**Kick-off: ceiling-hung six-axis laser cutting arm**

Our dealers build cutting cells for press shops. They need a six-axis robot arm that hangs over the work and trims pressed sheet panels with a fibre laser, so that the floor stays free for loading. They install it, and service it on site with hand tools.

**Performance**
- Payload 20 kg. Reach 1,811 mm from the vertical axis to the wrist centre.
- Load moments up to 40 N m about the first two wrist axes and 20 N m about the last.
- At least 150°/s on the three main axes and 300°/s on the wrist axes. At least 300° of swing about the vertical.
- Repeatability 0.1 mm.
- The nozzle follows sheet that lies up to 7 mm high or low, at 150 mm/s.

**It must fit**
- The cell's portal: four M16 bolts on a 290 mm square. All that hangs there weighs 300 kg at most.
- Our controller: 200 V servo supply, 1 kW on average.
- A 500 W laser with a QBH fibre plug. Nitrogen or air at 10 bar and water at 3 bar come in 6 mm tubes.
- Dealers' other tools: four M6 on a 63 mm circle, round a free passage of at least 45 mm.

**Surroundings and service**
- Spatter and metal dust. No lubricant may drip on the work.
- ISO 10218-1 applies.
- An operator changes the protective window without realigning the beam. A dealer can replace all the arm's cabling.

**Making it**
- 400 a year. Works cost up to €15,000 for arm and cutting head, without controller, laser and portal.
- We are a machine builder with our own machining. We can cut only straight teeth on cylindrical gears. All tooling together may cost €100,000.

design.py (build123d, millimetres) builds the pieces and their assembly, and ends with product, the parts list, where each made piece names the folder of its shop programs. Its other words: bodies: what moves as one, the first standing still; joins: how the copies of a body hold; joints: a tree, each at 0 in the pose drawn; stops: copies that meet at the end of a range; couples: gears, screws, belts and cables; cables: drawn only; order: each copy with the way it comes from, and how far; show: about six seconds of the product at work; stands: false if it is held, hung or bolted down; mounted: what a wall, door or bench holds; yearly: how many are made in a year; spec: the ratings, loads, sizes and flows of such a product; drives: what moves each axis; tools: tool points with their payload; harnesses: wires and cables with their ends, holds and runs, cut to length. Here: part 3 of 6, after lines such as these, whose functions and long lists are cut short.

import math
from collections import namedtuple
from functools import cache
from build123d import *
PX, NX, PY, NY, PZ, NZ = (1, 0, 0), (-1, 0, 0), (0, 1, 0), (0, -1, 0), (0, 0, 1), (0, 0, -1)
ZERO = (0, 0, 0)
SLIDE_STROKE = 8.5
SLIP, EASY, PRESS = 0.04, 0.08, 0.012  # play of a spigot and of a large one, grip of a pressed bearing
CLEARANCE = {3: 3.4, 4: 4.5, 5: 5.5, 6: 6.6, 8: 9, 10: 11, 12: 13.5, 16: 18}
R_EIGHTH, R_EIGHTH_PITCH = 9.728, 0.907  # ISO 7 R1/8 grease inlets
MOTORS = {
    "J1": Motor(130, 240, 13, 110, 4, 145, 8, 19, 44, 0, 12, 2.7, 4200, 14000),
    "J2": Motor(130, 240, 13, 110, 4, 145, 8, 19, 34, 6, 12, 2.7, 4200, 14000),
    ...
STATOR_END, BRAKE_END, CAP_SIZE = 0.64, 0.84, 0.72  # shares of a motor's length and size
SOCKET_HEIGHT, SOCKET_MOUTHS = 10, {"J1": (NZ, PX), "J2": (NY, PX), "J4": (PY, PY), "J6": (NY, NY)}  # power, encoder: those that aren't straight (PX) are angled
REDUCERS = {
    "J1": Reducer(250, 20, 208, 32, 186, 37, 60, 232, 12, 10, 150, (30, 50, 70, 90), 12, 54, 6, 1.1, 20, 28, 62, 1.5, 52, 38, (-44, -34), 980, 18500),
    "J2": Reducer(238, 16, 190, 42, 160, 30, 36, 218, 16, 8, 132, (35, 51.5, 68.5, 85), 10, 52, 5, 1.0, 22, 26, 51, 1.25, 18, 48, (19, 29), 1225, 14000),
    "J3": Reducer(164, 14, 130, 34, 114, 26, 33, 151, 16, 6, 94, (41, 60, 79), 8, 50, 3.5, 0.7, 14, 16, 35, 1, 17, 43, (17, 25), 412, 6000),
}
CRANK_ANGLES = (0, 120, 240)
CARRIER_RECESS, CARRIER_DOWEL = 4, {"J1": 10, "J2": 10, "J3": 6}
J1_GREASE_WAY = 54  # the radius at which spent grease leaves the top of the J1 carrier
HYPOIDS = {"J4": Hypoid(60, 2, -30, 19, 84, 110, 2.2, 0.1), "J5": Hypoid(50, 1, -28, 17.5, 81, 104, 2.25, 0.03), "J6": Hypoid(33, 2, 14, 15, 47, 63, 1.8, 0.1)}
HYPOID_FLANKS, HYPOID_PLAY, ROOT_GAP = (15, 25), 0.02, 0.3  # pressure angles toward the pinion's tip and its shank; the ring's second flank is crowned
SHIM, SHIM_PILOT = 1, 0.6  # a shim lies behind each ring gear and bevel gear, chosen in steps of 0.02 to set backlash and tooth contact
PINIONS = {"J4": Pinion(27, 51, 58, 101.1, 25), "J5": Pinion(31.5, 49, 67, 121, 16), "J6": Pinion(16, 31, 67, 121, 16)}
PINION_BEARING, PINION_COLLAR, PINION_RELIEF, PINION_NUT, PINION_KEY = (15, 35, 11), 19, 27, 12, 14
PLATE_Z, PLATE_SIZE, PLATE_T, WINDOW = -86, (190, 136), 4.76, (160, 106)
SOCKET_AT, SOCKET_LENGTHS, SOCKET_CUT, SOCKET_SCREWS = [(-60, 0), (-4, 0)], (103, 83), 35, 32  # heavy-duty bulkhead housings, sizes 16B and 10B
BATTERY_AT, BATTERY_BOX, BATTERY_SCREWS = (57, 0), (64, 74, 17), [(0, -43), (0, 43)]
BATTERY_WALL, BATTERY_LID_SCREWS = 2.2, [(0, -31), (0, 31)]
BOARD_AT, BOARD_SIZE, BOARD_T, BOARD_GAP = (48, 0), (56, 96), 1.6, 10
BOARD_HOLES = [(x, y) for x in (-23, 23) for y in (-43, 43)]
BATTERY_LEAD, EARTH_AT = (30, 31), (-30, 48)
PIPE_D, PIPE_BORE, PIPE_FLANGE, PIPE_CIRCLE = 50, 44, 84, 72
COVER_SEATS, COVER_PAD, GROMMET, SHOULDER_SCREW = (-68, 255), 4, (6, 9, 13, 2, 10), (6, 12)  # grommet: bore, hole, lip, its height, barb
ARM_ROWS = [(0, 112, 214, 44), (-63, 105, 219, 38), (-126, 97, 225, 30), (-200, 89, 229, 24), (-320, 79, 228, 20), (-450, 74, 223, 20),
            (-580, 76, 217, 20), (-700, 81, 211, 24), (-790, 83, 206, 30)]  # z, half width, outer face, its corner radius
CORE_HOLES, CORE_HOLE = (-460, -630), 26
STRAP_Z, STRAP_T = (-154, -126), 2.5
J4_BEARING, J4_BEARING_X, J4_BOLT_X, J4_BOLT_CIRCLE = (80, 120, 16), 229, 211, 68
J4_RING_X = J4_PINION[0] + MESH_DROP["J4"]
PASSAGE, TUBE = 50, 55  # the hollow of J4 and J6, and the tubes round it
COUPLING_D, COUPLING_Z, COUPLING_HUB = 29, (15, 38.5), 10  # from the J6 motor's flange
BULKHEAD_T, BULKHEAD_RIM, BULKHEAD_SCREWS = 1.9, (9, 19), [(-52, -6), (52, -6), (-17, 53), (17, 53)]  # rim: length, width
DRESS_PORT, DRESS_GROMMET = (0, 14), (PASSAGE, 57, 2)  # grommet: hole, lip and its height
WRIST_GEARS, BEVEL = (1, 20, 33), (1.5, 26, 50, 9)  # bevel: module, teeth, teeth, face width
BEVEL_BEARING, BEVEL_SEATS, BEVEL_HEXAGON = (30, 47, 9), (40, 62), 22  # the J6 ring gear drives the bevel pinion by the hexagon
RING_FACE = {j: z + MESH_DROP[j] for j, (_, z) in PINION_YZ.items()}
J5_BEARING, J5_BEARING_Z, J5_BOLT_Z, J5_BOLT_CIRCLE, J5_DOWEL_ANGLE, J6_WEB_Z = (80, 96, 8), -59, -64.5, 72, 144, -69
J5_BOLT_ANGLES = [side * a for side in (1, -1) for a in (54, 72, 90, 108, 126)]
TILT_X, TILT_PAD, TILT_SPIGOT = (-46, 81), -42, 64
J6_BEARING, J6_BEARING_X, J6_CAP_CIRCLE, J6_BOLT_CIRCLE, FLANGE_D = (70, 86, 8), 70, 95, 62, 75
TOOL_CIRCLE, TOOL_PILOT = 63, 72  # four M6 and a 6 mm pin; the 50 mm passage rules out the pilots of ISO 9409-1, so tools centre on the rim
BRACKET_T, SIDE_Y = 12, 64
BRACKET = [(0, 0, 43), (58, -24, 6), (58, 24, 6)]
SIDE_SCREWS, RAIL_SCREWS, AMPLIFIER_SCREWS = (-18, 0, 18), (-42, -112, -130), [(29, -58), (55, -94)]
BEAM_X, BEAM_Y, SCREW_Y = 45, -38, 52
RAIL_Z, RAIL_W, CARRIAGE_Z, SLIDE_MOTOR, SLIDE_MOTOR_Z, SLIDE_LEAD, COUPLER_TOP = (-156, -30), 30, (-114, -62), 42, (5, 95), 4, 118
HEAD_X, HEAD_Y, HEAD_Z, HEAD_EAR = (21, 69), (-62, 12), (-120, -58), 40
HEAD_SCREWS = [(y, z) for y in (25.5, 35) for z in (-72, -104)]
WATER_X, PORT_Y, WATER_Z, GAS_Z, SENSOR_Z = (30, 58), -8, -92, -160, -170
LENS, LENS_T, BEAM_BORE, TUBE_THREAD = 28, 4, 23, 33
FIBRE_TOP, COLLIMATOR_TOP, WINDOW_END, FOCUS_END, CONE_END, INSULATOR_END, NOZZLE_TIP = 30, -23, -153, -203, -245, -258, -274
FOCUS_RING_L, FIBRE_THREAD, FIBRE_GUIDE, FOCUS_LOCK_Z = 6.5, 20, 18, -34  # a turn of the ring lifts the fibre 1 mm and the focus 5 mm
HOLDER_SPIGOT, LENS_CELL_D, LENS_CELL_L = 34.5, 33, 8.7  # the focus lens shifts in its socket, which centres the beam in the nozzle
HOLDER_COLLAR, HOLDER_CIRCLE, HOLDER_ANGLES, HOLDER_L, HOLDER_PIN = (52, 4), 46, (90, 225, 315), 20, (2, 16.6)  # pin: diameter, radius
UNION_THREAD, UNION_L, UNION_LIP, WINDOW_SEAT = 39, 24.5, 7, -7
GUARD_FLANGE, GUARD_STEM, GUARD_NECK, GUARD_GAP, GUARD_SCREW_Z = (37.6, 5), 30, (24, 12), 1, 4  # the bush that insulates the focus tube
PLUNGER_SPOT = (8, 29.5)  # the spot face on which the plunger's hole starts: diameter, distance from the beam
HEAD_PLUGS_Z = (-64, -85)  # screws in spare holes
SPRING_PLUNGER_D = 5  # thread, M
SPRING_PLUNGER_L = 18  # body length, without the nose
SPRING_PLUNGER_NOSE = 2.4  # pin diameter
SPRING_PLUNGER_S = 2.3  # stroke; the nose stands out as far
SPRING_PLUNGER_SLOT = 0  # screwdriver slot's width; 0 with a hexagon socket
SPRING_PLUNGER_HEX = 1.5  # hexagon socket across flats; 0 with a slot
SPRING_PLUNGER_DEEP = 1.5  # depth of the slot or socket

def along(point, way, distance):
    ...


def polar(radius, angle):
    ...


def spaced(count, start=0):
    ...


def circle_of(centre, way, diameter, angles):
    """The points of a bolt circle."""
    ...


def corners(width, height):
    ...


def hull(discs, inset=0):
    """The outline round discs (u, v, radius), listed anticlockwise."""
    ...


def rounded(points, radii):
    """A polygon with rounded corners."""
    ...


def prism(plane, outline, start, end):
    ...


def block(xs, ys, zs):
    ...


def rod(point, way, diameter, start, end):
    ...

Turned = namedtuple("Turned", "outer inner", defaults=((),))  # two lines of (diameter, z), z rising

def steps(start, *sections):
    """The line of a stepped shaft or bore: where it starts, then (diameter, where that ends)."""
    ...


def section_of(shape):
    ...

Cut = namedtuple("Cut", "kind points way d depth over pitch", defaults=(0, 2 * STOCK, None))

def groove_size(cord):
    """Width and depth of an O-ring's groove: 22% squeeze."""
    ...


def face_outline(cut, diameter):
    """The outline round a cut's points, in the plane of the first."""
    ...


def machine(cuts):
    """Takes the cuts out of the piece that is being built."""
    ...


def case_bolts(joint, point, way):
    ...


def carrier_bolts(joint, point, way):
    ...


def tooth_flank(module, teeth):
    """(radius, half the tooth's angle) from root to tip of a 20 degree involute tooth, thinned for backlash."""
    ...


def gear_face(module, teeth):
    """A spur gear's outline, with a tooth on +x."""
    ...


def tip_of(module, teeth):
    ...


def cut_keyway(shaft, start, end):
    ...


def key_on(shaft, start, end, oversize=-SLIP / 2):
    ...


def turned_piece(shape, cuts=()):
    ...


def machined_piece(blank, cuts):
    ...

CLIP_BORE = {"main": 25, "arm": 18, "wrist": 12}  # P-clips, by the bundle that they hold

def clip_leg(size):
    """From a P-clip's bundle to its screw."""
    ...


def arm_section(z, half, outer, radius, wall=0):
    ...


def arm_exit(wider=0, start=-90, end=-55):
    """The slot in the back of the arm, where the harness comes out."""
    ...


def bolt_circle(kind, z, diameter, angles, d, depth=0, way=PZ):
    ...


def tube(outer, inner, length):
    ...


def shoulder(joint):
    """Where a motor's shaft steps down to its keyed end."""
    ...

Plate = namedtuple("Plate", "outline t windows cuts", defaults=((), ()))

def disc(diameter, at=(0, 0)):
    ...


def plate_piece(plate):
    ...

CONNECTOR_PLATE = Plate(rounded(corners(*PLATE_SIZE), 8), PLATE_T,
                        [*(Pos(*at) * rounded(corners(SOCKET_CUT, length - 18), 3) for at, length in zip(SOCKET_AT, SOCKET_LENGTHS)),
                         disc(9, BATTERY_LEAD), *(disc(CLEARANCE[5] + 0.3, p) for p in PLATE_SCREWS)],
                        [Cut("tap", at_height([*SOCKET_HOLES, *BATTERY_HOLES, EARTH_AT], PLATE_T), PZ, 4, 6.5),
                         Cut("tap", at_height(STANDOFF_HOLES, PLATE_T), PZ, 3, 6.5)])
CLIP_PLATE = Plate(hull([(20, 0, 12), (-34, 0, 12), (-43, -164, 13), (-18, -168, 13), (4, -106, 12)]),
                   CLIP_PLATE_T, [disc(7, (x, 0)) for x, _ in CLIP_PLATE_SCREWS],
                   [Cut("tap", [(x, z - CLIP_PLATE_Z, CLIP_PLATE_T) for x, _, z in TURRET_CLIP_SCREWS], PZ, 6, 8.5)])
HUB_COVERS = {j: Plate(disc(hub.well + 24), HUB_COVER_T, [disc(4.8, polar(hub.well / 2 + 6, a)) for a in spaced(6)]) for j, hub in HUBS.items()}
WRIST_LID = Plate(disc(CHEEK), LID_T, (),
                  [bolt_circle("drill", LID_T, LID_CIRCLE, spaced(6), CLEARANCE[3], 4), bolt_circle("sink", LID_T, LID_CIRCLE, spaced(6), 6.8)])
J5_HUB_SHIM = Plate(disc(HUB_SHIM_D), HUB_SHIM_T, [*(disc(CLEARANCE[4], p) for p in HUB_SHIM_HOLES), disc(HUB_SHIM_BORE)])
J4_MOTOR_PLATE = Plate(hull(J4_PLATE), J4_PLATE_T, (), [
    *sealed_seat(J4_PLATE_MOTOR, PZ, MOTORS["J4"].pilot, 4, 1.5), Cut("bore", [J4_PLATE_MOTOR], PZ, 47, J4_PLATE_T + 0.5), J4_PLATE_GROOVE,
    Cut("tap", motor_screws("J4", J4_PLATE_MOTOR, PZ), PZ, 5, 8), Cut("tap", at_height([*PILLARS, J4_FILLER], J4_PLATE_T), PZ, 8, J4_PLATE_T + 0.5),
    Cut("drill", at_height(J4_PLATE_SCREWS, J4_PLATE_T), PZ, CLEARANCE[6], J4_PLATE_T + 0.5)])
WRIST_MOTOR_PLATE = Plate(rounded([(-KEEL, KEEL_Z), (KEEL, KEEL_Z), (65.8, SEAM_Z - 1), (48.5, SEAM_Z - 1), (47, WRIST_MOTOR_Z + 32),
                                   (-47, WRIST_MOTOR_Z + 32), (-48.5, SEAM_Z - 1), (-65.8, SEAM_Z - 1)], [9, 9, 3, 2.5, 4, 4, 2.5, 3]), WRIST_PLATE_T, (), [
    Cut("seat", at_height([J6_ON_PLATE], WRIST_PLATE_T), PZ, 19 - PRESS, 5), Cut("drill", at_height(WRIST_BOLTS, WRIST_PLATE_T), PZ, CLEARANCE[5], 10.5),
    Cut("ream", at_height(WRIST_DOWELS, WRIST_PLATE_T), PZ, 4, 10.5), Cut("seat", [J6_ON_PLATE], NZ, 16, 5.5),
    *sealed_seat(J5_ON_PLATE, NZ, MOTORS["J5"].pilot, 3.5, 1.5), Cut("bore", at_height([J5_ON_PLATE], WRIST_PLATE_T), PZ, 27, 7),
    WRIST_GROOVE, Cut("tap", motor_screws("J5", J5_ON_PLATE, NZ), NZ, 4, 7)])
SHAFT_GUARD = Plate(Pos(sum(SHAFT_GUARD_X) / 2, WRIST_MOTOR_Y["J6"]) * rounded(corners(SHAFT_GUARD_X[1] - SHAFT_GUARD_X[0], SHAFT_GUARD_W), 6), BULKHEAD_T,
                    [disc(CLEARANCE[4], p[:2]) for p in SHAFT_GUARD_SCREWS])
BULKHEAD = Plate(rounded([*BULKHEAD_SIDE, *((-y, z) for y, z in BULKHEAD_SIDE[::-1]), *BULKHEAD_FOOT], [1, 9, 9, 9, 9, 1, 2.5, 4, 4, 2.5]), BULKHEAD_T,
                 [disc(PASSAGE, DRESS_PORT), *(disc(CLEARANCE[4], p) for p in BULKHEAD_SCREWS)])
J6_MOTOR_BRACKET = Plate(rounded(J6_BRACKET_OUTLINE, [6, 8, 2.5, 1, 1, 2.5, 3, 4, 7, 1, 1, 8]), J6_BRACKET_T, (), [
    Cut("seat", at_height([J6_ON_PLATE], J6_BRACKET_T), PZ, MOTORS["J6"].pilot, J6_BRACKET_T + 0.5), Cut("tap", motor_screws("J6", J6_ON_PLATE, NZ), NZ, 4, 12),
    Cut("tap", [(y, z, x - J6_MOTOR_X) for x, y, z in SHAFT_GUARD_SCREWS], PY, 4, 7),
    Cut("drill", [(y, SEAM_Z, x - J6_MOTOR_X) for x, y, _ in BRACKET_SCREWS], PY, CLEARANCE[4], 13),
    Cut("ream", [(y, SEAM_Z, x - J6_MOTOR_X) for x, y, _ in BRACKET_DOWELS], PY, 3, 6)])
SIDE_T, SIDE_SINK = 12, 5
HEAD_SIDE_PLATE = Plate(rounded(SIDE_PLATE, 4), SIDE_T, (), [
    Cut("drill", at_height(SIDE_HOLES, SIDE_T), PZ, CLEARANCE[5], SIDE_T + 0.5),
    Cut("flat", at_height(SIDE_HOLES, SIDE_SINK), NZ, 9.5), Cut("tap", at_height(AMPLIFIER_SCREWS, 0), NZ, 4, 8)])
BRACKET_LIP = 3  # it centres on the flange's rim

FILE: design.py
HEAD_BRACKET = Plate(hull(BRACKET), BRACKET_T + BRACKET_LIP, (), [
    Cut("bore", [(0, 0, 15)], PZ, 44, 15.5), bolt_circle("flat", 8.5, TOOL_CIRCLE, spaced(4, 45), 11),
    bolt_circle("drill", 8.5, TOOL_CIRCLE, spaced(4, 45), CLEARANCE[6], 7),
    Cut("seat", [ZERO], NZ, TOOL_PILOT + SLIP, BRACKET_LIP), bolt_circle("ream", BRACKET_LIP, TOOL_CIRCLE, [0], 6, 6, NZ),
    Cut("tap", [(SIDE_Y, z, BRACKET_LIP + BRACKET_T / 2) for z in SIDE_SCREWS], PX, 5, 11)])


def make_connector_plate():
    return plate_piece(CONNECTOR_PLATE)


def make_clip_plate():
    return plate_piece(CLIP_PLATE)


def make_shoulder_hub_cover():
    return plate_piece(HUB_COVERS["J2"])


def make_elbow_hub_cover():
    return plate_piece(HUB_COVERS["J3"])


def make_wrist_lid():
    return plate_piece(WRIST_LID)


def make_j5_hub_shim():
    return plate_piece(J5_HUB_SHIM)


def make_j4_motor_plate():
    return plate_piece(J4_MOTOR_PLATE)


def make_wrist_motor_plate():
    return plate_piece(WRIST_MOTOR_PLATE)


def make_j6_motor_bracket():
    return plate_piece(J6_MOTOR_BRACKET)


def make_shaft_guard():
    return plate_piece(SHAFT_GUARD)


def make_forearm_bulkhead():
    return plate_piece(BULKHEAD)


def make_head_side_plate():
    return plate_piece(HEAD_SIDE_PLATE)


def make_head_bracket():
    return plate_piece(HEAD_BRACKET)


def make_encoder_board():
    return plate_piece(Plate(rounded(corners(*BOARD_SIZE), 2), BOARD_T, [disc(3.2, p) for p in BOARD_HOLES]))


# ================================================================ cutting head
CELL_THREAD, CELL_DEPTH, SPIGOT, BUSH_L = 9, 18, 7.8, 14  # a lens lies at the bottom of an M33x1 socket, under an O-ring
LENS_SEAL, WINDOW_SEAL, CONE_SEAL = (24, 2), (24, 2.5), (25, 4)
LENS_NOSE = CELL_DEPTH - LENS_T - groove_size(LENS_SEAL[1])[1]  # reaches into the lens's bore, which keeps the O-ring from blowing out
BEAM_TOP, BEAM_UNDER = (BEAM_X, BEAM_Y, HEAD_Z[1]), (BEAM_X, BEAM_Y, HEAD_Z[0])
WATER_PORTS = [(x, PORT_Y, HEAD_Z[1]) for x in WATER_X]
WATER_PLUG = (HEAD_X[1], PORT_Y, WATER_Z)
GAS_Y = PORT_Y + 10
HEAD_OUTLINE = [(HEAD_X[0], HEAD_Y[0]), (HEAD_X[1], HEAD_Y[0]), (HEAD_X[1], HEAD_EAR),
                (BEAM_X + RAIL_W / 2, HEAD_EAR), (BEAM_X + RAIL_W / 2, HEAD_Y[1]), (HEAD_X[0], HEAD_Y[1])]
LENS_CELL_AT, PLUNGER_WAY = (BEAM_X, BEAM_Y, HEAD_Z[0] + CELL_DEPTH - 4), (*polar(1, 135), 0)
HEAD_PLUGS = [(HEAD_X[1], BEAM_Y, z) for z in HEAD_PLUGS_Z]
PLUNGER_SEAT = Cut("flat", [along(LENS_CELL_AT, PLUNGER_WAY, PLUNGER_SPOT[1])], PLUNGER_WAY, PLUNGER_SPOT[0], over=10)

HEAD_BODY_CUTS = [
    Cut("tap", [BEAM_TOP], PZ, TUBE_THREAD, CELL_THREAD, pitch=1), Cut("bore", [BEAM_TOP], PZ, LENS + 0.1, CELL_DEPTH),
    Cut("seat", [BEAM_UNDER], NZ, HOLDER_SPIGOT, CELL_DEPTH), Cut("tap", circle_of(BEAM_UNDER, PZ, HOLDER_CIRCLE, HOLDER_ANGLES), NZ, 3, 8),
    *(Cut("tap", [along(LENS_CELL_AT, way, HEAD_X[1] - BEAM_X)], way, 4, 8.5) for way in (PX, NY)),
    PLUNGER_SEAT, Cut("tap", PLUNGER_SEAT.points, PLUNGER_WAY, SPRING_PLUNGER_D, 14.5), Cut("tap", HEAD_PLUGS, PX, 3, 5),
    Cut("drill", [BEAM_TOP], PZ, BEAM_BORE, 52), Cut("tap", WATER_PORTS, PZ, 5, 7), Cut("drill", WATER_PORTS, PZ, 4.2, HEAD_Z[1] - WATER_Z + 3),
    Cut("drill", [(BEAM_X, GAS_Y, HEAD_Z[1])], PZ, 8, 63), Cut("tap", [WATER_PLUG], PX, 5, 6), Cut("drill", [WATER_PLUG], PX, 4.2, 41),
    Cut("drill", [(HEAD_X[1], y, z) for y, z in HEAD_SCREWS], PX, CLEARANCE[4], 10),
]
TOP_SPIGOT = steps(0, (TUBE_THREAD - 1.6, 2), (TUBE_THREAD, SPIGOT))
COLLIMATOR_L, FOCUS_L, CONE_L = COLLIMATOR_TOP - HEAD_Z[1], WINDOW_END - FOCUS_END, FOCUS_END - CONE_END
COLLIMATOR = Turned(steps(-LENS_NOSE, (LENS - 0.1, -SPIGOT), (TUBE_THREAD, -2), (TUBE_THREAD - 1.6, 0), (42, 10), (34, COLLIMATOR_L)),
                    steps(-LENS_NOSE, (BEAM_BORE, COLLIMATOR_L - 19), (FIBRE_GUIDE, COLLIMATOR_L - 4), (FIBRE_THREAD + 0.6, COLLIMATOR_L)))
FIBRE_KEEPER = (0, 16.5, FOCUS_LOCK_Z - HEAD_Z[1])  # this screw is never slackened: it keeps the fibre's socket in while the focus is set
COLLIMATOR_CUTS = [Cut("tap", [(0, -17, FIBRE_KEEPER[2])], NY, 4, 10), Cut("flat", [FIBRE_KEEPER], PY, 9), Cut("tap", [FIBRE_KEEPER], PY, 4, 10)]
FOCUS_RING = tube(32, FIBRE_THREAD, FOCUS_RING_L)
FOCUS_RING_CUTS = [Cut("drill", [(*polar(16, a), FOCUS_RING_L / 2)], (*polar(1, a), 0), 2.5, 3, 1) for a in spaced(5)]  # one for each mm of focus
LENS_CELL = Turned(steps(0, (LENS_CELL_D, LENS_CELL_L)), steps(0, (BEAM_BORE, 2), (LENS + 0.1, 2 + LENS_T), (30.6, 3.65 + LENS_T), (LENS + 0.1, LENS_CELL_L)))
HOLDER_NOSE, HOLDER_THREAD_L = CELL_DEPTH - LENS_CELL_L - 0.15, 11  # the cell slides on the nose
WINDOW_UNDER = WINDOW_SEAT - LENS_T  # its O-ring snaps into a groove, and keeps the window in while the tube is off
WINDOW_HOLDER = Turned(steps(-HOLDER_L, (UNION_THREAD, HOLDER_THREAD_L - HOLDER_L), (UNION_THREAD - 1.6, -HOLDER_COLLAR[1]), (HOLDER_COLLAR[0], 0),
                             (HOLDER_SPIGOT - SLIP, HOLDER_NOSE)),
                       steps(-HOLDER_L, (LENS + 0.1, WINDOW_UNDER - 2.1), (LENS + 1.4, WINDOW_UNDER), (LENS + 0.1, WINDOW_SEAT), (BEAM_BORE, HOLDER_NOSE)))
WINDOW_HOLDER_CUTS = [bolt_circle("drill", -HOLDER_COLLAR[1], HOLDER_CIRCLE, HOLDER_ANGLES, CLEARANCE[3], 5, NZ),
                      Cut("ream", [(0, HOLDER_PIN[1], -HOLDER_L)], NZ, HOLDER_PIN[0], 5)]
# The focus tube and the cone are the sensor's guard: the amplifier drives them, through the screen of its lead, with the electrode's own signal.
GUARD_TOP = HEAD_Z[0] - HOLDER_L - WINDOW_END
GUARD_NOSE = GUARD_TOP + HOLDER_L + WINDOW_UNDER - groove_size(WINDOW_SEAL[1])[1]
GUARD_BUSH = Turned(steps(0, (GUARD_STEM, GUARD_TOP - GUARD_FLANGE[1]), (GUARD_FLANGE[0], GUARD_TOP), (LENS + 0.1 - EASY, GUARD_NOSE)),
                    steps(0, (GUARD_NECK[0] + EASY, GUARD_NECK[1] + 0.5), (BEAM_BORE, GUARD_NOSE)))


def guard_screws(kind, diameter, d, depth):
    """Two screws pin the bush to the tube; they go in through the nut's spanner holes."""
    return [Cut(kind, [along((0, 0, GUARD_SCREW_Z), way, diameter / 2)], way, d, depth, 1) for way in (PX, NX)]


GUARD_BUSH_CUTS = [Cut("face", [(0, HOLDER_PIN[1] + y, GUARD_TOP) for y in (-0.3, 3)], PZ, HOLDER_PIN[0] + 0.1, 3.5), *guard_screws("tap", GUARD_STEM, 3, 4)]
UNION_TOP = GUARD_GAP + UNION_L
UNION_NUT = Turned(steps(GUARD_GAP, (47, UNION_LIP), (45, UNION_TOP)),
                   steps(GUARD_GAP, (GUARD_STEM + 0.5, GUARD_GAP + UNION_LIP), (UNION_THREAD + 0.6, GUARD_TOP), (UNION_THREAD, UNION_TOP)))
UNION_NUT_CUTS = guard_screws("drill", 47, CLEARANCE[3], 9)
FOCUS_TUBE = Turned(steps(-FOCUS_L, (42, 0), GUARD_NECK),
                    [*steps(-FOCUS_L, (TUBE_THREAD, CELL_THREAD - 1 - FOCUS_L), (TUBE_THREAD + 0.6, CELL_THREAD + 2 - FOCUS_L), (BEAM_BORE, -4)),
                     *steps(-1.9, (16, GUARD_NECK[1]))])
GAS_PORT, SENSOR_PORT = (0, 20, GAS_Z - WINDOW_END), (0, -20, SENSOR_Z - WINDOW_END)
FOCUS_TUBE_CUTS = [Cut("flat", [GAS_PORT], PY, 11), Cut("tap", [GAS_PORT], PY, 5, 11), Cut("flat", [SENSOR_PORT], NY, 11), Cut("tap", [SENSOR_PORT], NY, 5, 11),
                   *guard_screws("tap", GUARD_NECK[0], 3, 5)]
NOZZLE_CONE = Turned([(18, -CONE_L), (21, -26), (29, -24), (35, -7), *steps(-7, (44, 0)), *TOP_SPIGOT],
                     [*steps(-CONE_L, (12, 8 - CONE_L), (14, -24)), (20, SPIGOT - BUSH_L), *steps(SPIGOT - BUSH_L, (BEAM_BORE, SPIGOT))])
# A brass tube round the beam carries the nozzle's signal; sprung pins touch it at both ends, however the threads stand
ELECTRODE_FOOT, ELECTRODE_TOP, ELECTRODE_D = 9 - CONE_L, SENSOR_Z + 6 - FOCUS_END, 17
SENSOR_ELECTRODE = Turned([*steps(ELECTRODE_FOOT, (11, -20)),
                           *steps(SPIGOT - BUSH_L, (15.08, SPIGOT), (ELECTRODE_D, ELECTRODE_TOP - 3)), (14.6, ELECTRODE_TOP)],
                          [*steps(ELECTRODE_FOOT, (8, -1.5)), *steps(0, (13, ELECTRODE_TOP))])
ELECTRODE_BUSH = tube(BEAM_BORE + 0.08, 15, BUSH_L)
NOZZLE_L = INSULATOR_END - NOZZLE_TIP
NOZZLE = Turned([(3.8, -NOZZLE_L), *steps(-4, (14, 0), (6.6, 1.6), (8, 5.5))], [*steps(-NOZZLE_L, (1.5, 3 - NOZZLE_L)), *steps(3.75 - NOZZLE_L, (4, 5.5))])


def head_body_outline():
    return rounded(HEAD_OUTLINE, [10, 10, 2, 2, 8.5, 3])


def make_head_body():
    return machined_piece(prism(Plane.XY, head_body_outline(), *HEAD_Z), HEAD_BODY_CUTS)


def make_collimator_tube():
    return turned_piece(COLLIMATOR, COLLIMATOR_CUTS)


def make_focus_ring():
    return turned_piece(FOCUS_RING, FOCUS_RING_CUTS)


def make_lens_cell():
    return turned_piece(LENS_CELL)


def make_sensor_electrode():
    return turned_piece(SENSOR_ELECTRODE)


def make_electrode_bush():
    return turned_piece(ELECTRODE_BUSH)


def make_window_holder():
    return turned_piece(WINDOW_HOLDER, WINDOW_HOLDER_CUTS)


def make_guard_bush():
    return turned_piece(GUARD_BUSH, GUARD_BUSH_CUTS)


def make_union_nut():
    return turned_piece(UNION_NUT, UNION_NUT_CUTS)


def make_focus_tube():
    return turned_piece(FOCUS_TUBE, FOCUS_TUBE_CUTS)


def make_nozzle_cone():
    return turned_piece(NOZZLE_CONE)


def make_nozzle():
    return turned_piece(NOZZLE)


# ================================================================ bought: servo motors
def octagon(across, start, end):
    return prism(Plane.XY, rounded([polar(across / 2 / math.cos(math.pi / 8), a) for a in spaced(8, 22.5)], across / 16), start, end)


def hexagon(across, start, end):
    return prism(Plane.XY, Wire.make_polygon([polar(across / math.sqrt(3), a) for a in spaced(6)]), start, end)


def round_bar(diameter, start, end, at=(0, 0)):
    return rod((*at, 0), PZ, diameter, start, end)


def motor_sockets(joint):
    """The power and the encoder socket: the housing, its mouth, and the way that this looks."""
    m, sockets = MOTORS[joint], []
    power = (m.size / 2, -0.35 * m.length, 32) if joint in ("J1", "J2") else (m.size / 2, -0.5 * m.length, 22)
    for (x, z, size), way in zip((power, (CAP_SIZE * m.size / 2, -(1 + BRAKE_END) / 2 * m.length, 13)), SOCKET_MOUTHS.get(joint, (PX, PX))):
        top = x + (SOCKET_HEIGHT if way == PX else size + 2)
        sockets.append((block((0, top), (-size / 2, size / 2), (z - size / 2, z + size / 2)), along((top - size / 2, 0, z), way, size / 2), way))
    return sockets


def make_motor_stator(joint):
    m = MOTORS[joint]
    end = -STATOR_END * m.length
    with BuildPart() as stator:
        with BuildSketch():
            Rectangle(m.size, m.size)
            Circle(m.circle / 2 + 1.3 * m.screw, mode=Mode.INTERSECT)
            with PolarLocations(m.circle / 2, 4, 45):
                Circle(CLEARANCE[m.screw] / 2, mode=Mode.SUBTRACT)
        extrude(amount=-m.flange)
        add([octagon(m.size - 0.4, end, -m.flange), round_bar(m.pilot - SLIP, 0, m.boss), motor_sockets(joint)[0][0]])
        add([round_bar(0.6 * m.size + 1, end + 5, -m.flange - 2), round_bar(m.shaft + 5.06, end, m.boss)], mode=Mode.SUBTRACT)
    return stator.part


def make_motor_rotor(joint):
    m = MOTORS[joint]
    end = -STATOR_END * m.length
    with BuildPart() as rotor:
        add([round_bar(m.shaft + 5, 6 - m.length, shoulder(joint)), round_bar(m.shaft - 0.01, 0, m.reach),
             key_on(m.shaft, shoulder(joint) + 1.5, m.reach - (3 if m.shaft > 9 else 1))])
        add(round_bar(0.6 * m.size, end + 5.1, -m.flange - 2.1))  # magnets
        add([round_bar(0.62 * m.size, end - 8, end - 4), round_bar(0.45 * m.size, 6 - m.length, 7.5 - m.length)])  # brake disc, code disc
        if m.tap:
            add(round_bar(m.tap, m.reach - 2.8 * m.tap, m.reach), mode=Mode.SUBTRACT)
        else:
            add(round_bar(10, m.reach, m.reach + 15.5))
    return rotor.part


def make_motor_brake(joint):
    m = MOTORS[joint]
    end = -STATOR_END * m.length
    with BuildPart() as brake:
        add(octagon(m.size - 3, -BRAKE_END * m.length, end))
        add([round_bar(0.62 * m.size + 2, end - 8.3, end - 3.7), round_bar(m.shaft + 7, -m.length, 0)], mode=Mode.SUBTRACT)
    return brake.part


def make_motor_encoder(joint):
    m = MOTORS[joint]
    with BuildPart() as cap:
        add(round_bar(CAP_SIZE * m.size, -m.length, -BRAKE_END * m.length))
        fillet(cap.edges().sort_by(Axis.Z)[0], m.size / 16)
        add(motor_sockets(joint)[1][0])
        add(round_bar(CAP_SIZE * m.size - 8, 3 - m.length, 0), mode=Mode.SUBTRACT)
    return cap.part


# ================================================================ bought: cycloidal reducers; the case's flange stands on z = 0, the carrier's face looks up
def crank_places(joint):
    r = REDUCERS[joint]
    return [polar(r.module * (r.sun + r.planet) / 2, a) for a in CRANK_ANGLES]


def disc_levels(joint):
    """Where the two cycloid discs lie."""
    low = 12 - REDUCERS[joint].depth
    return (low + 0.2, low / 2 - 0.1), (low / 2 + 0.1, -0.2)


def eccentric(joint):
    return REDUCERS[joint].journal + 2 * REDUCERS[joint].throw + 2


def make_reducer_case(joint):
    r, low = REDUCERS[joint], disc_levels(joint)[0][0]
    with BuildPart() as case:
        revolve(section_of(Turned(steps(2 - r.depth, (r.pilot - EASY, 0), (r.od, r.flange)), steps(2 - r.depth, (r.carrier + 0.02, r.flange)))), Axis.Z)
        with BuildSketch(Plane.XY.offset(low - 0.1)):  # the ring of pins
            Circle(r.carrier / 2 + 1)
            Circle(r.carrier / 2 - 4, mode=Mode.SUBTRACT)
            with PolarLocations(r.carrier / 2 - 4, r.pins):
                Circle(r.pin / 2)
        extrude(amount=-low)
        add([rod(p, PZ, CLEARANCE[r.case_screw], 0, r.flange) for p in case_bolts(joint, ZERO, PZ)], mode=Mode.SUBTRACT)
    return case.part


def make_reducer_carrier(joint):
    r = REDUCERS[joint]
    with BuildPart() as carrier:
        add([round_bar(r.carrier - EASY, *span) for span in ((-r.depth, 12 - r.depth), (0, r.out))])
        add([round_bar(r.post, -r.depth, 1, polar(r.post_at, a + 60)) for a in CRANK_ANGLES])
        add([round_bar(r.bore, -r.depth, r.out), *(round_bar(r.journal + 0.06, -r.depth, 18, p) for p in crank_places(joint))], mode=Mode.SUBTRACT)
        add([rod(p, NZ, r.out_screw, 0, 1.9 * r.out_screw) for p in carrier_bolts(joint, (0, 0, r.out), PZ)], mode=Mode.SUBTRACT)
        add(rod((-r.post_at, 0, r.out), NZ, CARRIER_DOWEL[joint], 0, CARRIER_DOWEL[joint]), mode=Mode.SUBTRACT)
        if joint == "J1":
            add([rod(p, NZ, 5, 0, 13) for p in circle_of((0, 0, r.out), PZ, PIPE_CIRCLE, spaced(6, 30))], mode=Mode.SUBTRACT)
            add([round_bar(5, 0, r.out, (J1_GREASE_WAY, 0)), round_bar(36, 0, 4, crank_places(joint)[0])], mode=Mode.SUBTRACT)
        else:
            add([round_bar(tip_of(r.module, r.planet) + 2, r.gear_z[0] - 1.5, r.out, p) for p in crank_places(joint)], mode=Mode.SUBTRACT)
    return carrier.part


def make_reducer_crank(joint):
    r = REDUCERS[joint]
    with BuildPart() as crank:
        extrude(Pos(0, 0, r.gear_z[0]) * gear_face(r.module, r.planet), r.gear_z[1] - r.gear_z[0], dir=PZ)
        add(round_bar(r.journal, min(r.gear_z[0], 1 - r.depth), max(r.gear_z[1], 17)))
        add([round_bar(eccentric(joint), z0 - 0.1, z1 + 0.05, (side * r.throw, 0)) for side, (z0, z1) in zip((1, -1), disc_levels(joint))])
    return crank.part


def make_cycloid_disc(joint, which):
    """One lobe fewer than the case has pins."""
    r, side, (z0, z1) = REDUCERS[joint], 1 - 2 * which, disc_levels(joint)[which]

    def rim(angle):
        pin, throw = Vector(polar(r.carrier / 2 - 4, angle)), Vector(polar(side * r.throw, r.pins * angle))
        return pin - throw - (pin - throw * r.pins).normalized() * (r.pin / 2 + 0.12)

    lobe = 360 / (r.pins - 1)
    shares = [(-0.12, 0, 0.12), (0.12, 0.2, 0.3), (0.3, 0.5, 0.7), (0.7, 0.8, 0.88)]
    with BuildPart() as wheel:
        extrude(Pos(0, 0, z0) * Face(Wire([Edge.make_three_point_arc(*(rim(a + s * lobe) for s in arc)) for a in spaced(r.pins - 1) for arc in shares])),
                z1 - z0, dir=PZ)
        add([round_bar(r.bore + 2 * r.throw + 1, z0, z1), *(round_bar(eccentric(joint) + 0.06, z0, z1, p) for p in crank_places(joint)),
             *(round_bar(r.post + 2 * r.throw + 1, z0, z1, polar(r.post_at, a + 60)) for a in CRANK_ANGLES)], mode=Mode.SUBTRACT)
    return wheel.part


# ================================================================ bought as lapped pairs: hypoid and bevel gears, which the shop can't cut
def hypoid_mesh(joint):
    """How far from the ring's axis the teeth meet along the pinion, the pinion's lead (negative for a left hand), and the base radius of the ring's spirals."""
    h = HYPOIDS[joint]
    radius, middle = (h.head - h.depth) / 2, math.sqrt(((h.inner + h.outer) / 4) ** 2 - h.offset**2)
    lead = math.tau * h.offset / (h.teeth / h.starts - middle / radius)
    return middle, lead, h.teeth / h.starts * abs(lead) / math.tau * math.cos(math.atan(lead / math.tau / radius))


def pinion_key(joint):
    return PINIONS[joint].seat - 1 - PINION_KEY, PINIONS[joint].seat - 1


def make_hypoid_pinion(joint):
    """Its rear bearing ends at z = 0, and a tooth's crest faces +x in the middle of the mesh. The spiral's run-out is left off."""
    h, p, (middle, lead, _), shaft = HYPOIDS[joint], PINIONS[joint], hypoid_mesh(joint), PINION_BEARING[0]
    tip, front, radius, pitch = p.tip - p.rear, p.front - p.rear, (h.head - h.depth) / 2, abs(lead) / h.starts
    blank = steps(tip + 2, (h.head, front - 3 - (PINION_COLLAR - h.head) * 2)) + [(PINION_COLLAR, front - 3)] * (h.head < PINION_COLLAR)
    blank += [(PINION_COLLAR, front), *steps(front, (shaft - 0.004, p.seat - 0.5), (PINION_NUT, p.seat + 7))]
    shank_side, tip_side = (math.tan(math.radians(angle)) for angle in HYPOID_FLANKS[::-1])
    levels = (-h.depth / 2 - ROOT_GAP, h.depth / 2 + ROOT_GAP)
    gap = [(radius + r, 0, pitch / 4 - r * shank_side) for r in levels] + [(radius + r, 0, 3 * pitch / 4 + r * tip_side) for r in levels[::-1]]
    turn = Solid.sweep(Face(Wire.make_polygon(gap)), Edge.make_helix(abs(lead), abs(lead), radius, lefthand=lead < 0), is_frenet=True)
    turns = range(math.floor((p.tip - middle) / pitch) - h.starts, math.ceil((p.heel - middle) / pitch))
    with BuildPart() as pinion:
        revolve(section_of(Turned([(h.head - 4, tip), *blank])), Axis.Z)
        for k in turns:
            add(Pos(0, 0, middle - p.rear + k * pitch) * turn, mode=Mode.SUBTRACT, clean=False)
        add(key_on(shaft, *pinion_key(joint), 0), mode=Mode.SUBTRACT, clean=False)
    return pinion.part


def hypoid_ring(joint, blank, cuts=(), socket=None):
    """A crown wheel with involute spiral teeth, their tips on z = 0; its pinion comes from -x."""
    h, (middle, _, base) = HYPOIDS[joint], hypoid_mesh(joint)
    hand, floor = math.copysign(1, h.offset), h.depth + ROOT_GAP
    involute = lambda r: math.tan(math.acos(base / r)) - math.acos(base / r)
    centre = math.atan2(abs(h.offset), -middle) + involute((h.inner + h.outer) / 4)
    radii = [h.inner / 2 - 0.5 + k * (h.outer - h.inner + 2) / 12 for k in range(7)]

    def outline(z):
        halves = [math.pi * base / 2 / h.teeth + (h.depth / 2 - z) * math.tan(math.radians(angle)) + HYPOID_PLAY for angle in HYPOID_FLANKS]
        a, b = ([(*polar(r, hand * math.degrees(centre - involute(r) + (half + crown * (k / 4 - 1) ** 2) / base)), z) for k, r in enumerate(radii)]
                for half, crown in ((-halves[0], 0), (halves[1], h.crown)))
        return Wire([Edge.make_spline(a), Edge.make_line(a[-1], b[-1]), Edge.make_spline(b[::-1]), Edge.make_line(b[0], a[0])])

    gap = Solid.make_loft([outline(-0.1), outline(floor)], ruled=True)
    with BuildPart() as ring:
        revolve(section_of(blank), Axis.Z)
        add([Rot(0, 0, a) * gap for a in spaced(h.teeth)], mode=Mode.SUBTRACT)
        machine(cuts)
        if socket:
            add(hexagon(socket, -1, 10), mode=Mode.SUBTRACT)
    return ring.part


def make_j4_ring_gear():
    h, web, back = HYPOIDS["J4"], J4_BOLT_X - J4_RING_X, J4_BEARING_X - SHIM - J4_RING_X
    return hypoid_ring("J4", Turned(steps(0, (h.outer, 16), (92, back)), steps(0, (h.inner, web), (TUBE + SLIP, back))),
                       [bolt_circle("drill", back, J4_BOLT_CIRCLE, spaced(12, 15), CLEARANCE[6], 18)])


def make_j5_ring_gear():
    h, web, back = HYPOIDS["J5"], J5_BOLT_Z - RING_FACE["J5"], J5_BEARING_Z - SHIM - RING_FACE["J5"]
    return hypoid_ring("J5", Turned(steps(0, (h.outer, 6), (89, back)), steps(0, (h.inner, web), (TILT_SPIGOT, back))),
                       [bolt_circle("drill", back, J5_BOLT_CIRCLE, J5_BOLT_ANGLES, CLEARANCE[4], 5),
                        bolt_circle("ream", back, J5_BOLT_CIRCLE, [J5_DOWEL_ANGLE], 4, 5)])


def make_j6_ring_gear():
    h, web, back = HYPOIDS["J6"], J6_WEB_Z - RING_FACE["J6"], -BEVEL_SEATS[1] - SHIM - RING_FACE["J6"]
    return hypoid_ring("J6", Turned(steps(0, (h.outer, back - 1), (36, back)), steps(0, (h.inner, web), (20, back - 2), (BEVEL_BEARING[0], back))),
                       socket=BEVEL_HEXAGON)


def bevel_gear(teeth, mate, back):
    """A straight bevel gear with its apex at the origin; back: the (radius, z) of its body behind the teeth."""
    module, width, cone = BEVEL[0], BEVEL[3], math.atan2(teeth, mate)
    slant = module * teeth / 2 / math.sin(cone)
    virtual, toe = teeth / math.cos(cone), 1 - width / slant
    spot = lambda h, t=0: Vector(slant * math.sin(cone) + h * math.cos(cone), t, slant * math.cos(cone) - h * math.sin(cone))
    flank = [(r - module * virtual / 2, r * math.sin(math.radians(a)) - 0.02) for r, a in tooth_flank(module, virtual)]
    flank[0] = (flank[0][0] - 0.3, flank[1][1])
    heel, root = [spot(h, t) for h, t in flank] + [spot(h, -t) for h, t in flank[::-1]], spot(-1.25 * module)
    tooth = Solid.make_loft([Wire.make_polygon([p * f for p in heel]) for f in (toe, 1)], ruled=True)
    line = [(back[-1][0], root.Z * (toe - 0.01)), *((root.X * f, root.Z * f) for f in (toe - 0.01, 1.01)), *back]
    with BuildPart() as gear:
        revolve(Plane.XZ * Face(Wire.make_polygon(line)), Axis.Z)
        add([Rot(0, 0, a) * tooth for a in spaced(teeth)])
    return gear.part


def make_bevel_pinion():
    r, back, pilot, end = BEVEL_BEARING[0] / 2, BEVEL_SEATS[0] - SHIM, BEVEL_SEATS[1] + SHIM + 1.6, -J6_WEB_Z - 0.4
    with BuildPart() as pinion:
        add(bevel_gear(BEVEL[1], BEVEL[2], [(17.8, back), (r, back), (r, pilot), (0, pilot)]))
        add(hexagon(BEVEL_HEXAGON - 0.01, pilot - 1, end))
        add(round_bar(6, end - 15, end), mode=Mode.SUBTRACT)
    return pinion.part


BEVEL_RING_BACK = (0, 0, J6_BEARING_X - SHIM)
BEVEL_RING_HOLES = circle_of(BEVEL_RING_BACK, PZ, J6_BOLT_CIRCLE, spaced(8, 22.5))


def make_bevel_ring():
    back = BEVEL_RING_BACK[2]
    with BuildPart() as ring:
        add(bevel_gear(BEVEL[2], BEVEL[1], [(32, 30), (32, 51), (FLANGE_D / 2, 54), (FLANGE_D / 2, back), ((TUBE + SLIP) / 2, back)]))
        add([rod(p, NZ, 4, 0, 13) for p in BEVEL_RING_HOLES], mode=Mode.SUBTRACT)
        machine([Cut("face", [along(BEVEL_RING_BACK, NX, J6_BOLT_CIRCLE / 2 + side) for side in (-0.5, 0.5)], PZ, 4, 11)])  # the dowel's slot
    return ring.part


# ================================================================ bought: bearings, seals, fasteners
BALL_BEARINGS = {"6810": (50, 65, 7), "6806": (30, 42, 7), "6800": (10, 19, 5), "7202B": PINION_BEARING, "7906": BEVEL_BEARING}
ANGULAR = {"7202B": "40 degrees, C 8.8 kN, C0 4.6 kN", "7906": "25 degrees, C 7.4 kN, C0 5.9 kN"}


def make_ring(bore, outside, width):
    with BuildPart() as ring:
        with BuildSketch():
            Circle(outside / 2)
            Circle(bore / 2, mode=Mode.SUBTRACT)
        extrude(amount=width)
    return ring.part


def make_ball_bearing(number, ring):
    # The row of balls is drawn as a rib of the outer ring that runs in the inner ring's raceway
    bore, outside, width = BALL_BEARINGS[number]
    land, raceway, rim = (bore + share * (outside - bore) for share in (0.32, 0.18, 0.7))
    near, far = 0.3 * width, 0.7 * width
    outer, inner = {"inner": (steps(0, (land, near), (raceway, far), (land, width)), steps(0, (bore, width))),
                    "outer": (steps(0, (outside, width)),
                              steps(0, (rim, 0.3), (land + 0.06, near + 0.03), (raceway + 0.06, far - 0.03), (land + 0.06, width - 0.3), (rim, width)))}[ring]
    with BuildPart() as part:
        revolve(Plane.XZ * Face(Wire.make_polygon([(d / 2, z) for d, z in outer + inner[::-1]])), Axis.Z)
    return part.part


def make_crossed_roller(size, ring):
    bore, outside, width = size
    p, h, c = (bore + outside) / 4, 0.26 * width, width / 2
    line = {"outer": [(p + 0.25, 0), (outside / 2, 0), (outside / 2, width), (p + 0.25, width), (p + 0.25, c + h), (p + 0.25 + h, c), (p + 0.25, c - h)],
            "inner": [(bore / 2, 0), (p - 0.25, 0), (p - 0.25, c - h), (p + 0.2, c - h), (p + 0.2 + h, c),
                      (p + 0.2, c + h), (p - 0.25, c + h), (p - 0.25, width), (bore / 2, width)]}[ring]
    with BuildPart() as part:
        revolve(Plane.XZ * Face(Wire.make_polygon(line)), Axis.Z)
    return part.part


def make_shaft_seal(shaft, outside, width):
    r, h = shaft / 2, (outside - shaft) / 2
    line = [(0.2, 0), (1, 0), (1, 1), (0.72, 1), (0.72, 0.28), (0.36, 0.28), (0.36, 0.92), (0.2, 0.92), (0, 0.74), (0, 0.66), (0.2, 0.28)]
    with BuildPart() as seal:
        revolve(Plane.XZ * Face(Wire.make_polygon([(r + a * h, b * width) for a, b in line])), Axis.Z)
    return seal.part


def make_o_ring(bore, cord):
    with BuildPart() as ring:
        Torus((bore + cord) / 2, cord / 2)
    return ring.part


def make_laid_o_ring(groove):
    """An O-ring as it lies in a groove that is not round."""
    path = face_outline(groove, sum(groove.d))
    with BuildPart() as ring:
        with BuildSketch(Plane(path @ 0, z_dir=path % 0)):
            Circle(groove.d[1] / 2)
        sweep(path=path)
    return ring.part


def make_circlip(groove, outside, thickness):
    # An even ring, without its taper and lugs
    with BuildPart() as clip:
        add(make_ring(groove, outside, thickness))
        add(block((0, outside), (-2, 2), (0, thickness)), mode=Mode.SUBTRACT)
    return clip.part


def make_screw(standard, d, length):
    head, key = {3: (5.5, 2.5), 4: (7, 3), 5: (8.5, 4), 6: (10, 5), 8: (13, 6), 10: (16, 8), 12: (18, 10)}[d]
    top, line = {"ISO4762": (d, [(d / 2, 0), (head / 2, 0), (head / 2, 0.9 * d), (head / 2 - 0.09 * d, d)]),
                 "ISO7380": (0.55 * d, [(d / 2, 0), (0.95 * d, 0), (0.95 * d, 0.09 * d), (0.75 * d, 0.36 * d), (0.4 * d, 0.55 * d)]),
                 "ISO10642": (0, [(d / 2, -0.62 * d), (1.12 * d, 0)]), "ISO4026": (0, [(d / 2, 0)])}[standard]
    key = key if standard == "ISO4762" else d / 2 if standard == "ISO4026" else {3: 2, 4: 2.5, 5: 3, 6: 4, 8: 5}[d]
    with BuildPart() as screw:
        revolve(Plane.XZ * Face(Wire.make_polygon([(0, -length), (0.42 * d, -length), (d / 2, 0.08 * d - length), *line, (0, top)])), Axis.Z)
        add(hexagon(key, top - 0.45 * d, top), mode=Mode.SUBTRACT)
    return screw.part


def make_shoulder_screw():
    d, length = SHOULDER_SCREW
    with BuildPart() as screw:
        revolve(section_of(Turned(steps(-9.5, (5, -2.4), (3.9, 0), (d, length), (10, length + 4.5)))), Axis.Z)
        add(hexagon(3, length + 2.1, length + 4.5), mode=Mode.SUBTRACT)
    return screw.part


def make_nut(d, across, height):
    with BuildPart() as nut:
        add(hexagon(across, 0, height))
        add(round_bar(d, 0, height), mode=Mode.SUBTRACT)
    return nut.part


def make_dowel(d, length):
    return turned_piece(Turned(steps(0, (d, length))))


def make_key(shaft, length):
    with BuildPart() as key:
        add(key_on(shaft, 0, length, 2 * PRESS))
    return key.part


def make_disc_coupling():
    """Two slit clamp hubs with their screws, and a pack of steel leaves between them."""
    start, end = COUPLING_Z
    with BuildPart() as coupling:
        add([round_bar(COUPLING_D, z, z + COUPLING_HUB) for z in (start, end - COUPLING_HUB)])
        add(round_bar(COUPLING_D, (start + end) / 2 - 0.3, (start + end) / 2 + 0.3))
        add([round_bar(5, (start + end) / 2 - 2 * (k % 2), (start + end) / 2 + 2 - 2 * (k % 2), polar(11, a)) for k, a in enumerate(spaced(4, 45))])
        add([round_bar(MOTORS["J6"].shaft, start, end), round_bar(10, start + COUPLING_HUB, end)], mode=Mode.SUBTRACT)
        cut_keyway(MOTORS["J6"].shaft, start, start + COUPLING_HUB)
        for z in (start, end - COUPLING_HUB):
            screw = (-9, 0, z + COUPLING_HUB / 2)
            add([block((-COUPLING_D, 0), (-0.5, 0.5), (z, z + COUPLING_HUB)), rod(screw, PY, 6, 5, COUPLING_D)], mode=Mode.SUBTRACT)
            add([rod(screw, PY, 3, -2, 6), rod(screw, PY, 5.5, 5, 8)])
    return coupling.part


def make_taper_plug():
    with BuildPart() as plug:
        add(round_bar(R_EIGHTH, -8, 0))
        add(hexagon(5, -4, 0), mode=Mode.SUBTRACT)
    return plug.part


def make_oil_gauge(d, across):
    with BuildPart() as gauge:
        add([round_bar(d, -d / 2, 0), hexagon(across, 0, 5)])
        add(round_bar(0.7 * d, 3.5, 5), mode=Mode.SUBTRACT)
    return gauge.part


def make_standoff(d, across, length):
    with BuildPart() as standoff:
        add([hexagon(across, 0, length), round_bar(d, -d - 2, 0)])
        add(round_bar(d, length - 2.4 * d, length), mode=Mode.SUBTRACT)
    return standoff.part


CLIP_LEG_T, CLIP_BAND = 4, 2.8  # both legs with their captive washer; band and liner


def make_p_clip(size):
    r, leg = CLIP_BORE[size] / 2, clip_leg(size)
    with BuildPart() as clip:
        add([rod((0, 0, r + CLIP_BAND), PY, 2 * (r + CLIP_BAND) - 0.1, -7.5, 7.5),
             prism(Plane.XY, rounded([(-2, -7.4), (leg + 7, -7.4), (leg + 7, 7.4), (-2, 7.4)], [1, 6, 6, 1]), 0, CLIP_LEG_T)])
        add([rod((0, 0, r + CLIP_BAND), PY, 2 * r, -8, 8), round_bar(6.4, 0, 5, (leg, 0))], mode=Mode.SUBTRACT)
    return clip.part


def make_cable_bush(hole):
    return turned_piece(Turned(steps(-12, (1.02 * hole, 0), (hole + 4.5, 2)), steps(-12, (hole - 4, 2))))


def make_blind_grommet():
    """It sits in a wall that lies under z = 0, and a skin closes it."""
    hole, lip, height = DRESS_GROMMET
    low = -BULKHEAD_T - height
    return turned_piece(Turned(steps(low, (lip, -BULKHEAD_T), (hole, 0), (lip, height)), [*steps(low, (hole - 6, 0)), (0, 0), (0, height)]))


def make_cover_grommet():
    """Its cone is pushed through a wall that lies under z = 0, until the barb springs out behind it."""
    bore, hole, lip, height, barb = GROMMET
    low = -COVER_PAD - height
    return turned_piece(Turned([(hole - 1, low), (barb, -COVER_PAD), *steps(-COVER_PAD, (hole, 0), (lip, height))], steps(low, (bore, height))))


def make_edge_trim():
    with BuildPart() as trim:
        add(arm_exit(0.4, -77, -61))
        add(arm_exit(-2), mode=Mode.SUBTRACT)
    return trim.part


def make_core_plug():
    return turned_piece(Turned(steps(-8, (CORE_HOLE + 0.8, 0), (CORE_HOLE + 7, 2.5))))


def make_arm_strap():
    (z0, *upper), (z1, *lower) = ARM_ROWS[2:4]
    rows = [(z, *(a + (b - a) * (z - z0) / (z1 - z0) for a, b in zip(upper, lower))) for z in STRAP_Z]
    with BuildPart() as strap:
        loft([Face(arm_section(*row, -STRAP_T)) for row in rows], ruled=True)
        loft([Face(arm_section(*row)) for row in rows], ruled=True, mode=Mode.SUBTRACT)
    return strap.part


# ================================================================ bought: electrics in the base
def make_bulkhead_socket(length):
    with BuildPart() as socket:
        add([prism(Plane.XY, rounded(corners(43, length + 10), 4), 0, 4), prism(Plane.XY, rounded(corners(42, length - 11), 5), 0, 28),
             prism(Plane.XY, rounded(corners(SOCKET_CUT - 1, length - 19), 3), -12, 0)])
        add([rod((0, y, 16), PX, 7, -23.5, 23.5) for y in (-20, 20)])  # pegs for the hood's lever
        add([prism(Plane.XY, rounded(corners(SOCKET_CUT, length - 18), 3), 14, 28), *(round_bar(4.5, 0, 4, p) for p in corners(SOCKET_SCREWS, length))],
            mode=Mode.SUBTRACT)
    return socket.part


CELL_D, CELL_L, CELL_BAY, CELL_PITCH = 14.3, 50.3, 14.6, 15.4  # IEC 60086 LR6


def make_battery_box():
    w, h, t = BATTERY_BOX
    with BuildPart() as box:
        add([prism(Plane.XY, rounded(corners(w, h), 3), 0, t), prism(Plane.XY, hull([(*p, 6) for p in BATTERY_SCREWS]), 0, 4)])
        add(round_bar(8, -PLATE_T - 3, 0, (BATTERY_LEAD[0] - BATTERY_AT[0], BATTERY_LEAD[1])))
        add([block((x - CELL_BAY / 2, x + CELL_BAY / 2), (-CELL_L / 2, CELL_L / 2), (BATTERY_WALL, t)) for x in ((k - 1.5) * CELL_PITCH for k in range(4))],
            mode=Mode.SUBTRACT)
        add([round_bar(4.5, 0, 4, p) for p in BATTERY_SCREWS] + [round_bar(3, t - 8, t, p) for p in BATTERY_LID_SCREWS], mode=Mode.SUBTRACT)
    return box.part


def make_battery_lid():
    return plate_piece(Plate(rounded(corners(*BATTERY_BOX[:2]), 3), BATTERY_WALL, [disc(CLEARANCE[3], p) for p in BATTERY_LID_SCREWS]))


def make_cell():
    return turned_piece(Turned(steps(0, (CELL_D, CELL_L - 1.2), (5.1, CELL_L))))


# ================================================================ bought: height slide, optics and fittings of the head
SLIDE_AXIS = (BEAM_X, SCREW_Y)

COUPLER_SCREWS = [(BEAM_X + x, SCREW_Y + 9, SLIDE_MOTOR_Z[1]) for x in (-14, 14)]
RAIL_END_SCREW = (BEAM_X, SCREW_Y - 8, RAIL_Z[0] + 7)
SLIDE_SOCKET = 13  # two angled M8 sockets on the back of the motor; their mouths look toward the wrist
SLIDE_MOUTHS = [(BEAM_X - SLIDE_SOCKET / 2, SCREW_Y + (SLIDE_MOTOR + SLIDE_SOCKET) / 2 + 2, z) for z in (60, 83)]


def slide_nut(z0, z1, play):
    return [block((BEAM_X - 9 - play, BEAM_X + 9 + play), (SCREW_Y - 6 - play, SCREW_Y + 6 + play), (z0, z1)),
            block((BEAM_X - 6 - play, BEAM_X + 6 + play), (SCREW_Y - 10, SCREW_Y), (z0, z1))]


def slide_block(across, z0, z1, radius):
    return prism(Plane.XY, Pos(*SLIDE_AXIS) * rounded(corners(across, across), radius), z0, z1)


def make_slide_rail():
    with BuildPart() as rail:
        add(block((BEAM_X - RAIL_W / 2, BEAM_X + RAIL_W / 2), (SCREW_Y - 8, SIDE_Y), RAIL_Z))
        fillet(rail.edges().filter_by(Axis.Y).group_by(Axis.Z)[0], 6)
        add(slide_block(34, RAIL_Z[1], SLIDE_MOTOR_Z[0], 4))
        add(slide_nut(CARRIAGE_Z[0] - SLIDE_STROKE, CARRIAGE_Z[1] + SLIDE_STROKE, 0.03), mode=Mode.SUBTRACT)
        add([round_bar(8.06, RAIL_Z[0] + 20, SLIDE_MOTOR_Z[0], SLIDE_AXIS), *(rod((BEAM_X, SIDE_Y, z), NY, 5, 0, 5.5) for z in RAIL_SCREWS),
             rod(RAIL_END_SCREW, PY, 3, 0, 6)], mode=Mode.SUBTRACT)
    return rail.part


def make_slide_carriage():
    with BuildPart() as carriage:
        add([block((BEAM_X - RAIL_W / 2, BEAM_X + RAIL_W / 2), (HEAD_Y[1] + 9, SCREW_Y - 8.5), CARRIAGE_Z), *slide_nut(*CARRIAGE_Z, 0)])
        add([round_bar(8.1, *CARRIAGE_Z, SLIDE_AXIS), *(rod((BEAM_X + RAIL_W / 2, y, z), NX, 4, 0, 10) for y, z in HEAD_SCREWS)], mode=Mode.SUBTRACT)
    return carriage.part


def make_slide_motor():
    z0, z1 = SLIDE_MOTOR_Z
    with BuildPart() as motor:
        add([slide_block(SLIDE_MOTOR, z0, z1 - 22, 4), slide_block(SLIDE_MOTOR - 2, z0, z1, 4), slide_block(SLIDE_MOTOR, z1 - 20, z1, 4)])
        add([block((x, x + SLIDE_SOCKET), (SCREW_Y, y + SLIDE_SOCKET / 2), (z - SLIDE_SOCKET / 2, z + SLIDE_SOCKET / 2)) for x, y, z in SLIDE_MOUTHS])
        add([round_bar(8.06, z0, z1 - 10, SLIDE_AXIS), round_bar(23, z0 + 8, z1 - 35, SLIDE_AXIS), *(rod(p, NZ, 3, 0, 9) for p in COUPLER_SCREWS)],
            mode=Mode.SUBTRACT)
    return motor.part


def make_slide_screw():
    z0, z1 = SLIDE_MOTOR_Z
    with BuildPart() as screw:
        add([round_bar(8, RAIL_Z[0] + 21, z1 - 11), round_bar(22, z0 + 8.1, z1 - 35.1)])
    return screw.part


def make_line_coupler():
    z = SLIDE_MOTOR_Z[1]
    with BuildPart() as coupler:
        add([prism(Plane.XY, Pos(BEAM_X, SCREW_Y - 9) * rounded(corners(40, 48), 8), z, z + 9), round_bar(36, z, COUPLER_TOP, (BEAM_X, SCREW_Y - 10))])
        add([rod(p, PZ, CLEARANCE[3], 0, 9) for p in COUPLER_SCREWS], mode=Mode.SUBTRACT)
    return coupler.part


def make_sensor_amplifier():
    with BuildPart() as box:
        add(prism(Plane.XZ, Pos(42, -76) * rounded(corners(38, 48), 4), -SIDE_Y - SIDE_T - 24, -SIDE_Y - SIDE_T))
        add([rod((x, SIDE_Y, z), PY, 4.5, 0, 40) for x, z in AMPLIFIER_SCREWS], mode=Mode.SUBTRACT)
    return box.part


def make_lens(crown):
    with BuildPart() as lens:
        with BuildSketch(Plane.XZ):
            with BuildLine():
                Polyline((0, LENS_T + crown), (0, 0), (LENS / 2, 0), (LENS / 2, LENS_T), (11.5, LENS_T))
                TangentArc((0, LENS_T + crown), (11.5, LENS_T), tangent=(1, 0)) if crown else Line((0, LENS_T), (11.5, LENS_T))
            make_face()
        revolve(axis=Axis.Z)
    return lens.part


def make_fibre_socket():
    top, lock = FIBRE_TOP - COLLIMATOR_TOP, FOCUS_LOCK_Z - COLLIMATOR_TOP
    slots = [Cut("face", [along((0, 0, lock + z), way, FIBRE_GUIDE / 2) for z in (-1.5, 1.5)], way, 4.2, depth) for way, depth in ((NY, 1), (PY, 4))]
    return turned_piece(Turned(steps(-18, (FIBRE_GUIDE - SLIP, -2), (FIBRE_THREAD, 8), (30, 22), (24, 38), (17, top)), steps(-18, (12, top - 12), (4, top))),
                        slots)  # for the lock screw and the keeper screw


def make_insulator():
    low = INSULATOR_END - CONE_END
    with BuildPart() as insulator:
        revolve(section_of(Turned([(15, low), (18, 0), *steps(0, (12, 6))], steps(low, (8, low + 7), (6, 6)))), Axis.Z)
        add(round_bar(1.5, 5, ELECTRODE_FOOT + CONE_L, (0, -4.7)))  # its sprung pin, pushed in by 1 mm
    return insulator.part


def make_spring_plunger_body():
    lip = 0.15 * SPRING_PLUNGER_D
    with BuildPart() as body:
        with Locations((0, 0, -SPRING_PLUNGER_L / 2)):
            Cylinder(SPRING_PLUNGER_D / 2, SPRING_PLUNGER_L)
        chamfer(body.edges().filter_by(GeomType.CIRCLE), 0.1 * SPRING_PLUNGER_D)
        with Locations((0, 0, -lip / 2)):
            Cylinder(SPRING_PLUNGER_NOSE / 2 + 0.05, lip, mode=Mode.SUBTRACT)
        with Locations((0, 0, -lip - 0.35 * SPRING_PLUNGER_L)):
            Cylinder(SPRING_PLUNGER_NOSE / 2 + 0.08 * SPRING_PLUNGER_D, 0.7 * SPRING_PLUNGER_L, mode=Mode.SUBTRACT)  # room for the spring
        if SPRING_PLUNGER_SLOT:
            with Locations((0, 0, SPRING_PLUNGER_DEEP / 2 - SPRING_PLUNGER_L)):
                Box(2 * SPRING_PLUNGER_D, SPRING_PLUNGER_SLOT, SPRING_PLUNGER_DEEP, mode=Mode.SUBTRACT)
        else:
            with BuildSketch(Plane.XY.offset(-SPRING_PLUNGER_L)):
                RegularPolygon(SPRING_PLUNGER_HEX / 2, 6, major_radius=False)
            extrude(amount=SPRING_PLUNGER_DEEP, mode=Mode.SUBTRACT)
    return body.part


def make_spring_plunger_pin():
    lip = 0.15 * SPRING_PLUNGER_D
    with BuildPart() as pin:
        with Locations((0, 0, (SPRING_PLUNGER_S - lip) / 2)):
            Cylinder(SPRING_PLUNGER_NOSE / 2, SPRING_PLUNGER_S + lip)
        fillet(pin.edges().filter_by(GeomType.CIRCLE).sort_by(Axis.Z)[-1], 0.42 * SPRING_PLUNGER_NOSE)
        with Locations((0, 0, -lip - 0.1 * SPRING_PLUNGER_D - 0.01)):
            Cylinder(SPRING_PLUNGER_NOSE / 2 + 0.07 * SPRING_PLUNGER_D, 0.2 * SPRING_PLUNGER_D + 0.02)  # the collar, stops under the lip
    return pin.part


def make_push_in_fitting():
    with BuildPart() as fitting:
        add([round_bar(5, -4, 0), hexagon(10, 0, 8), round_bar(10, 8, 18)])
        add([round_bar(2.5, -4, 18), round_bar(6, 8, 18)], mode=Mode.SUBTRACT)
    return fitting.part


def make_sensor_socket():
    with BuildPart() as socket:
        add([round_bar(5, -8.5, 0), hexagon(8, 0, 4), round_bar(17, 4, 16), rod((0, 0, 10), PX, 9.5, 0, 10)])
        add(round_bar(2, ELECTRODE_D / 2 + SENSOR_PORT[1], 0))  # its sprung pin, pushed in by 1 mm
    return socket.part


def make_elbow_fitting():
    """Its mouth looks along +x."""
    reach = GAS_Y - BEAM_Y - GAS_PORT[1]
    with BuildPart() as fitting:
        add([round_bar(5, -4, 0), hexagon(8, 0, 4), round_bar(10, 4, reach + 6), rod((0, 0, reach), PX, 9.5, 0, 14)])
        add([round_bar(2.5, -4, reach + 1), rod((0, 0, reach), PX, 4, 0, 14)], mode=Mode.SUBTRACT)
    return fitting.part
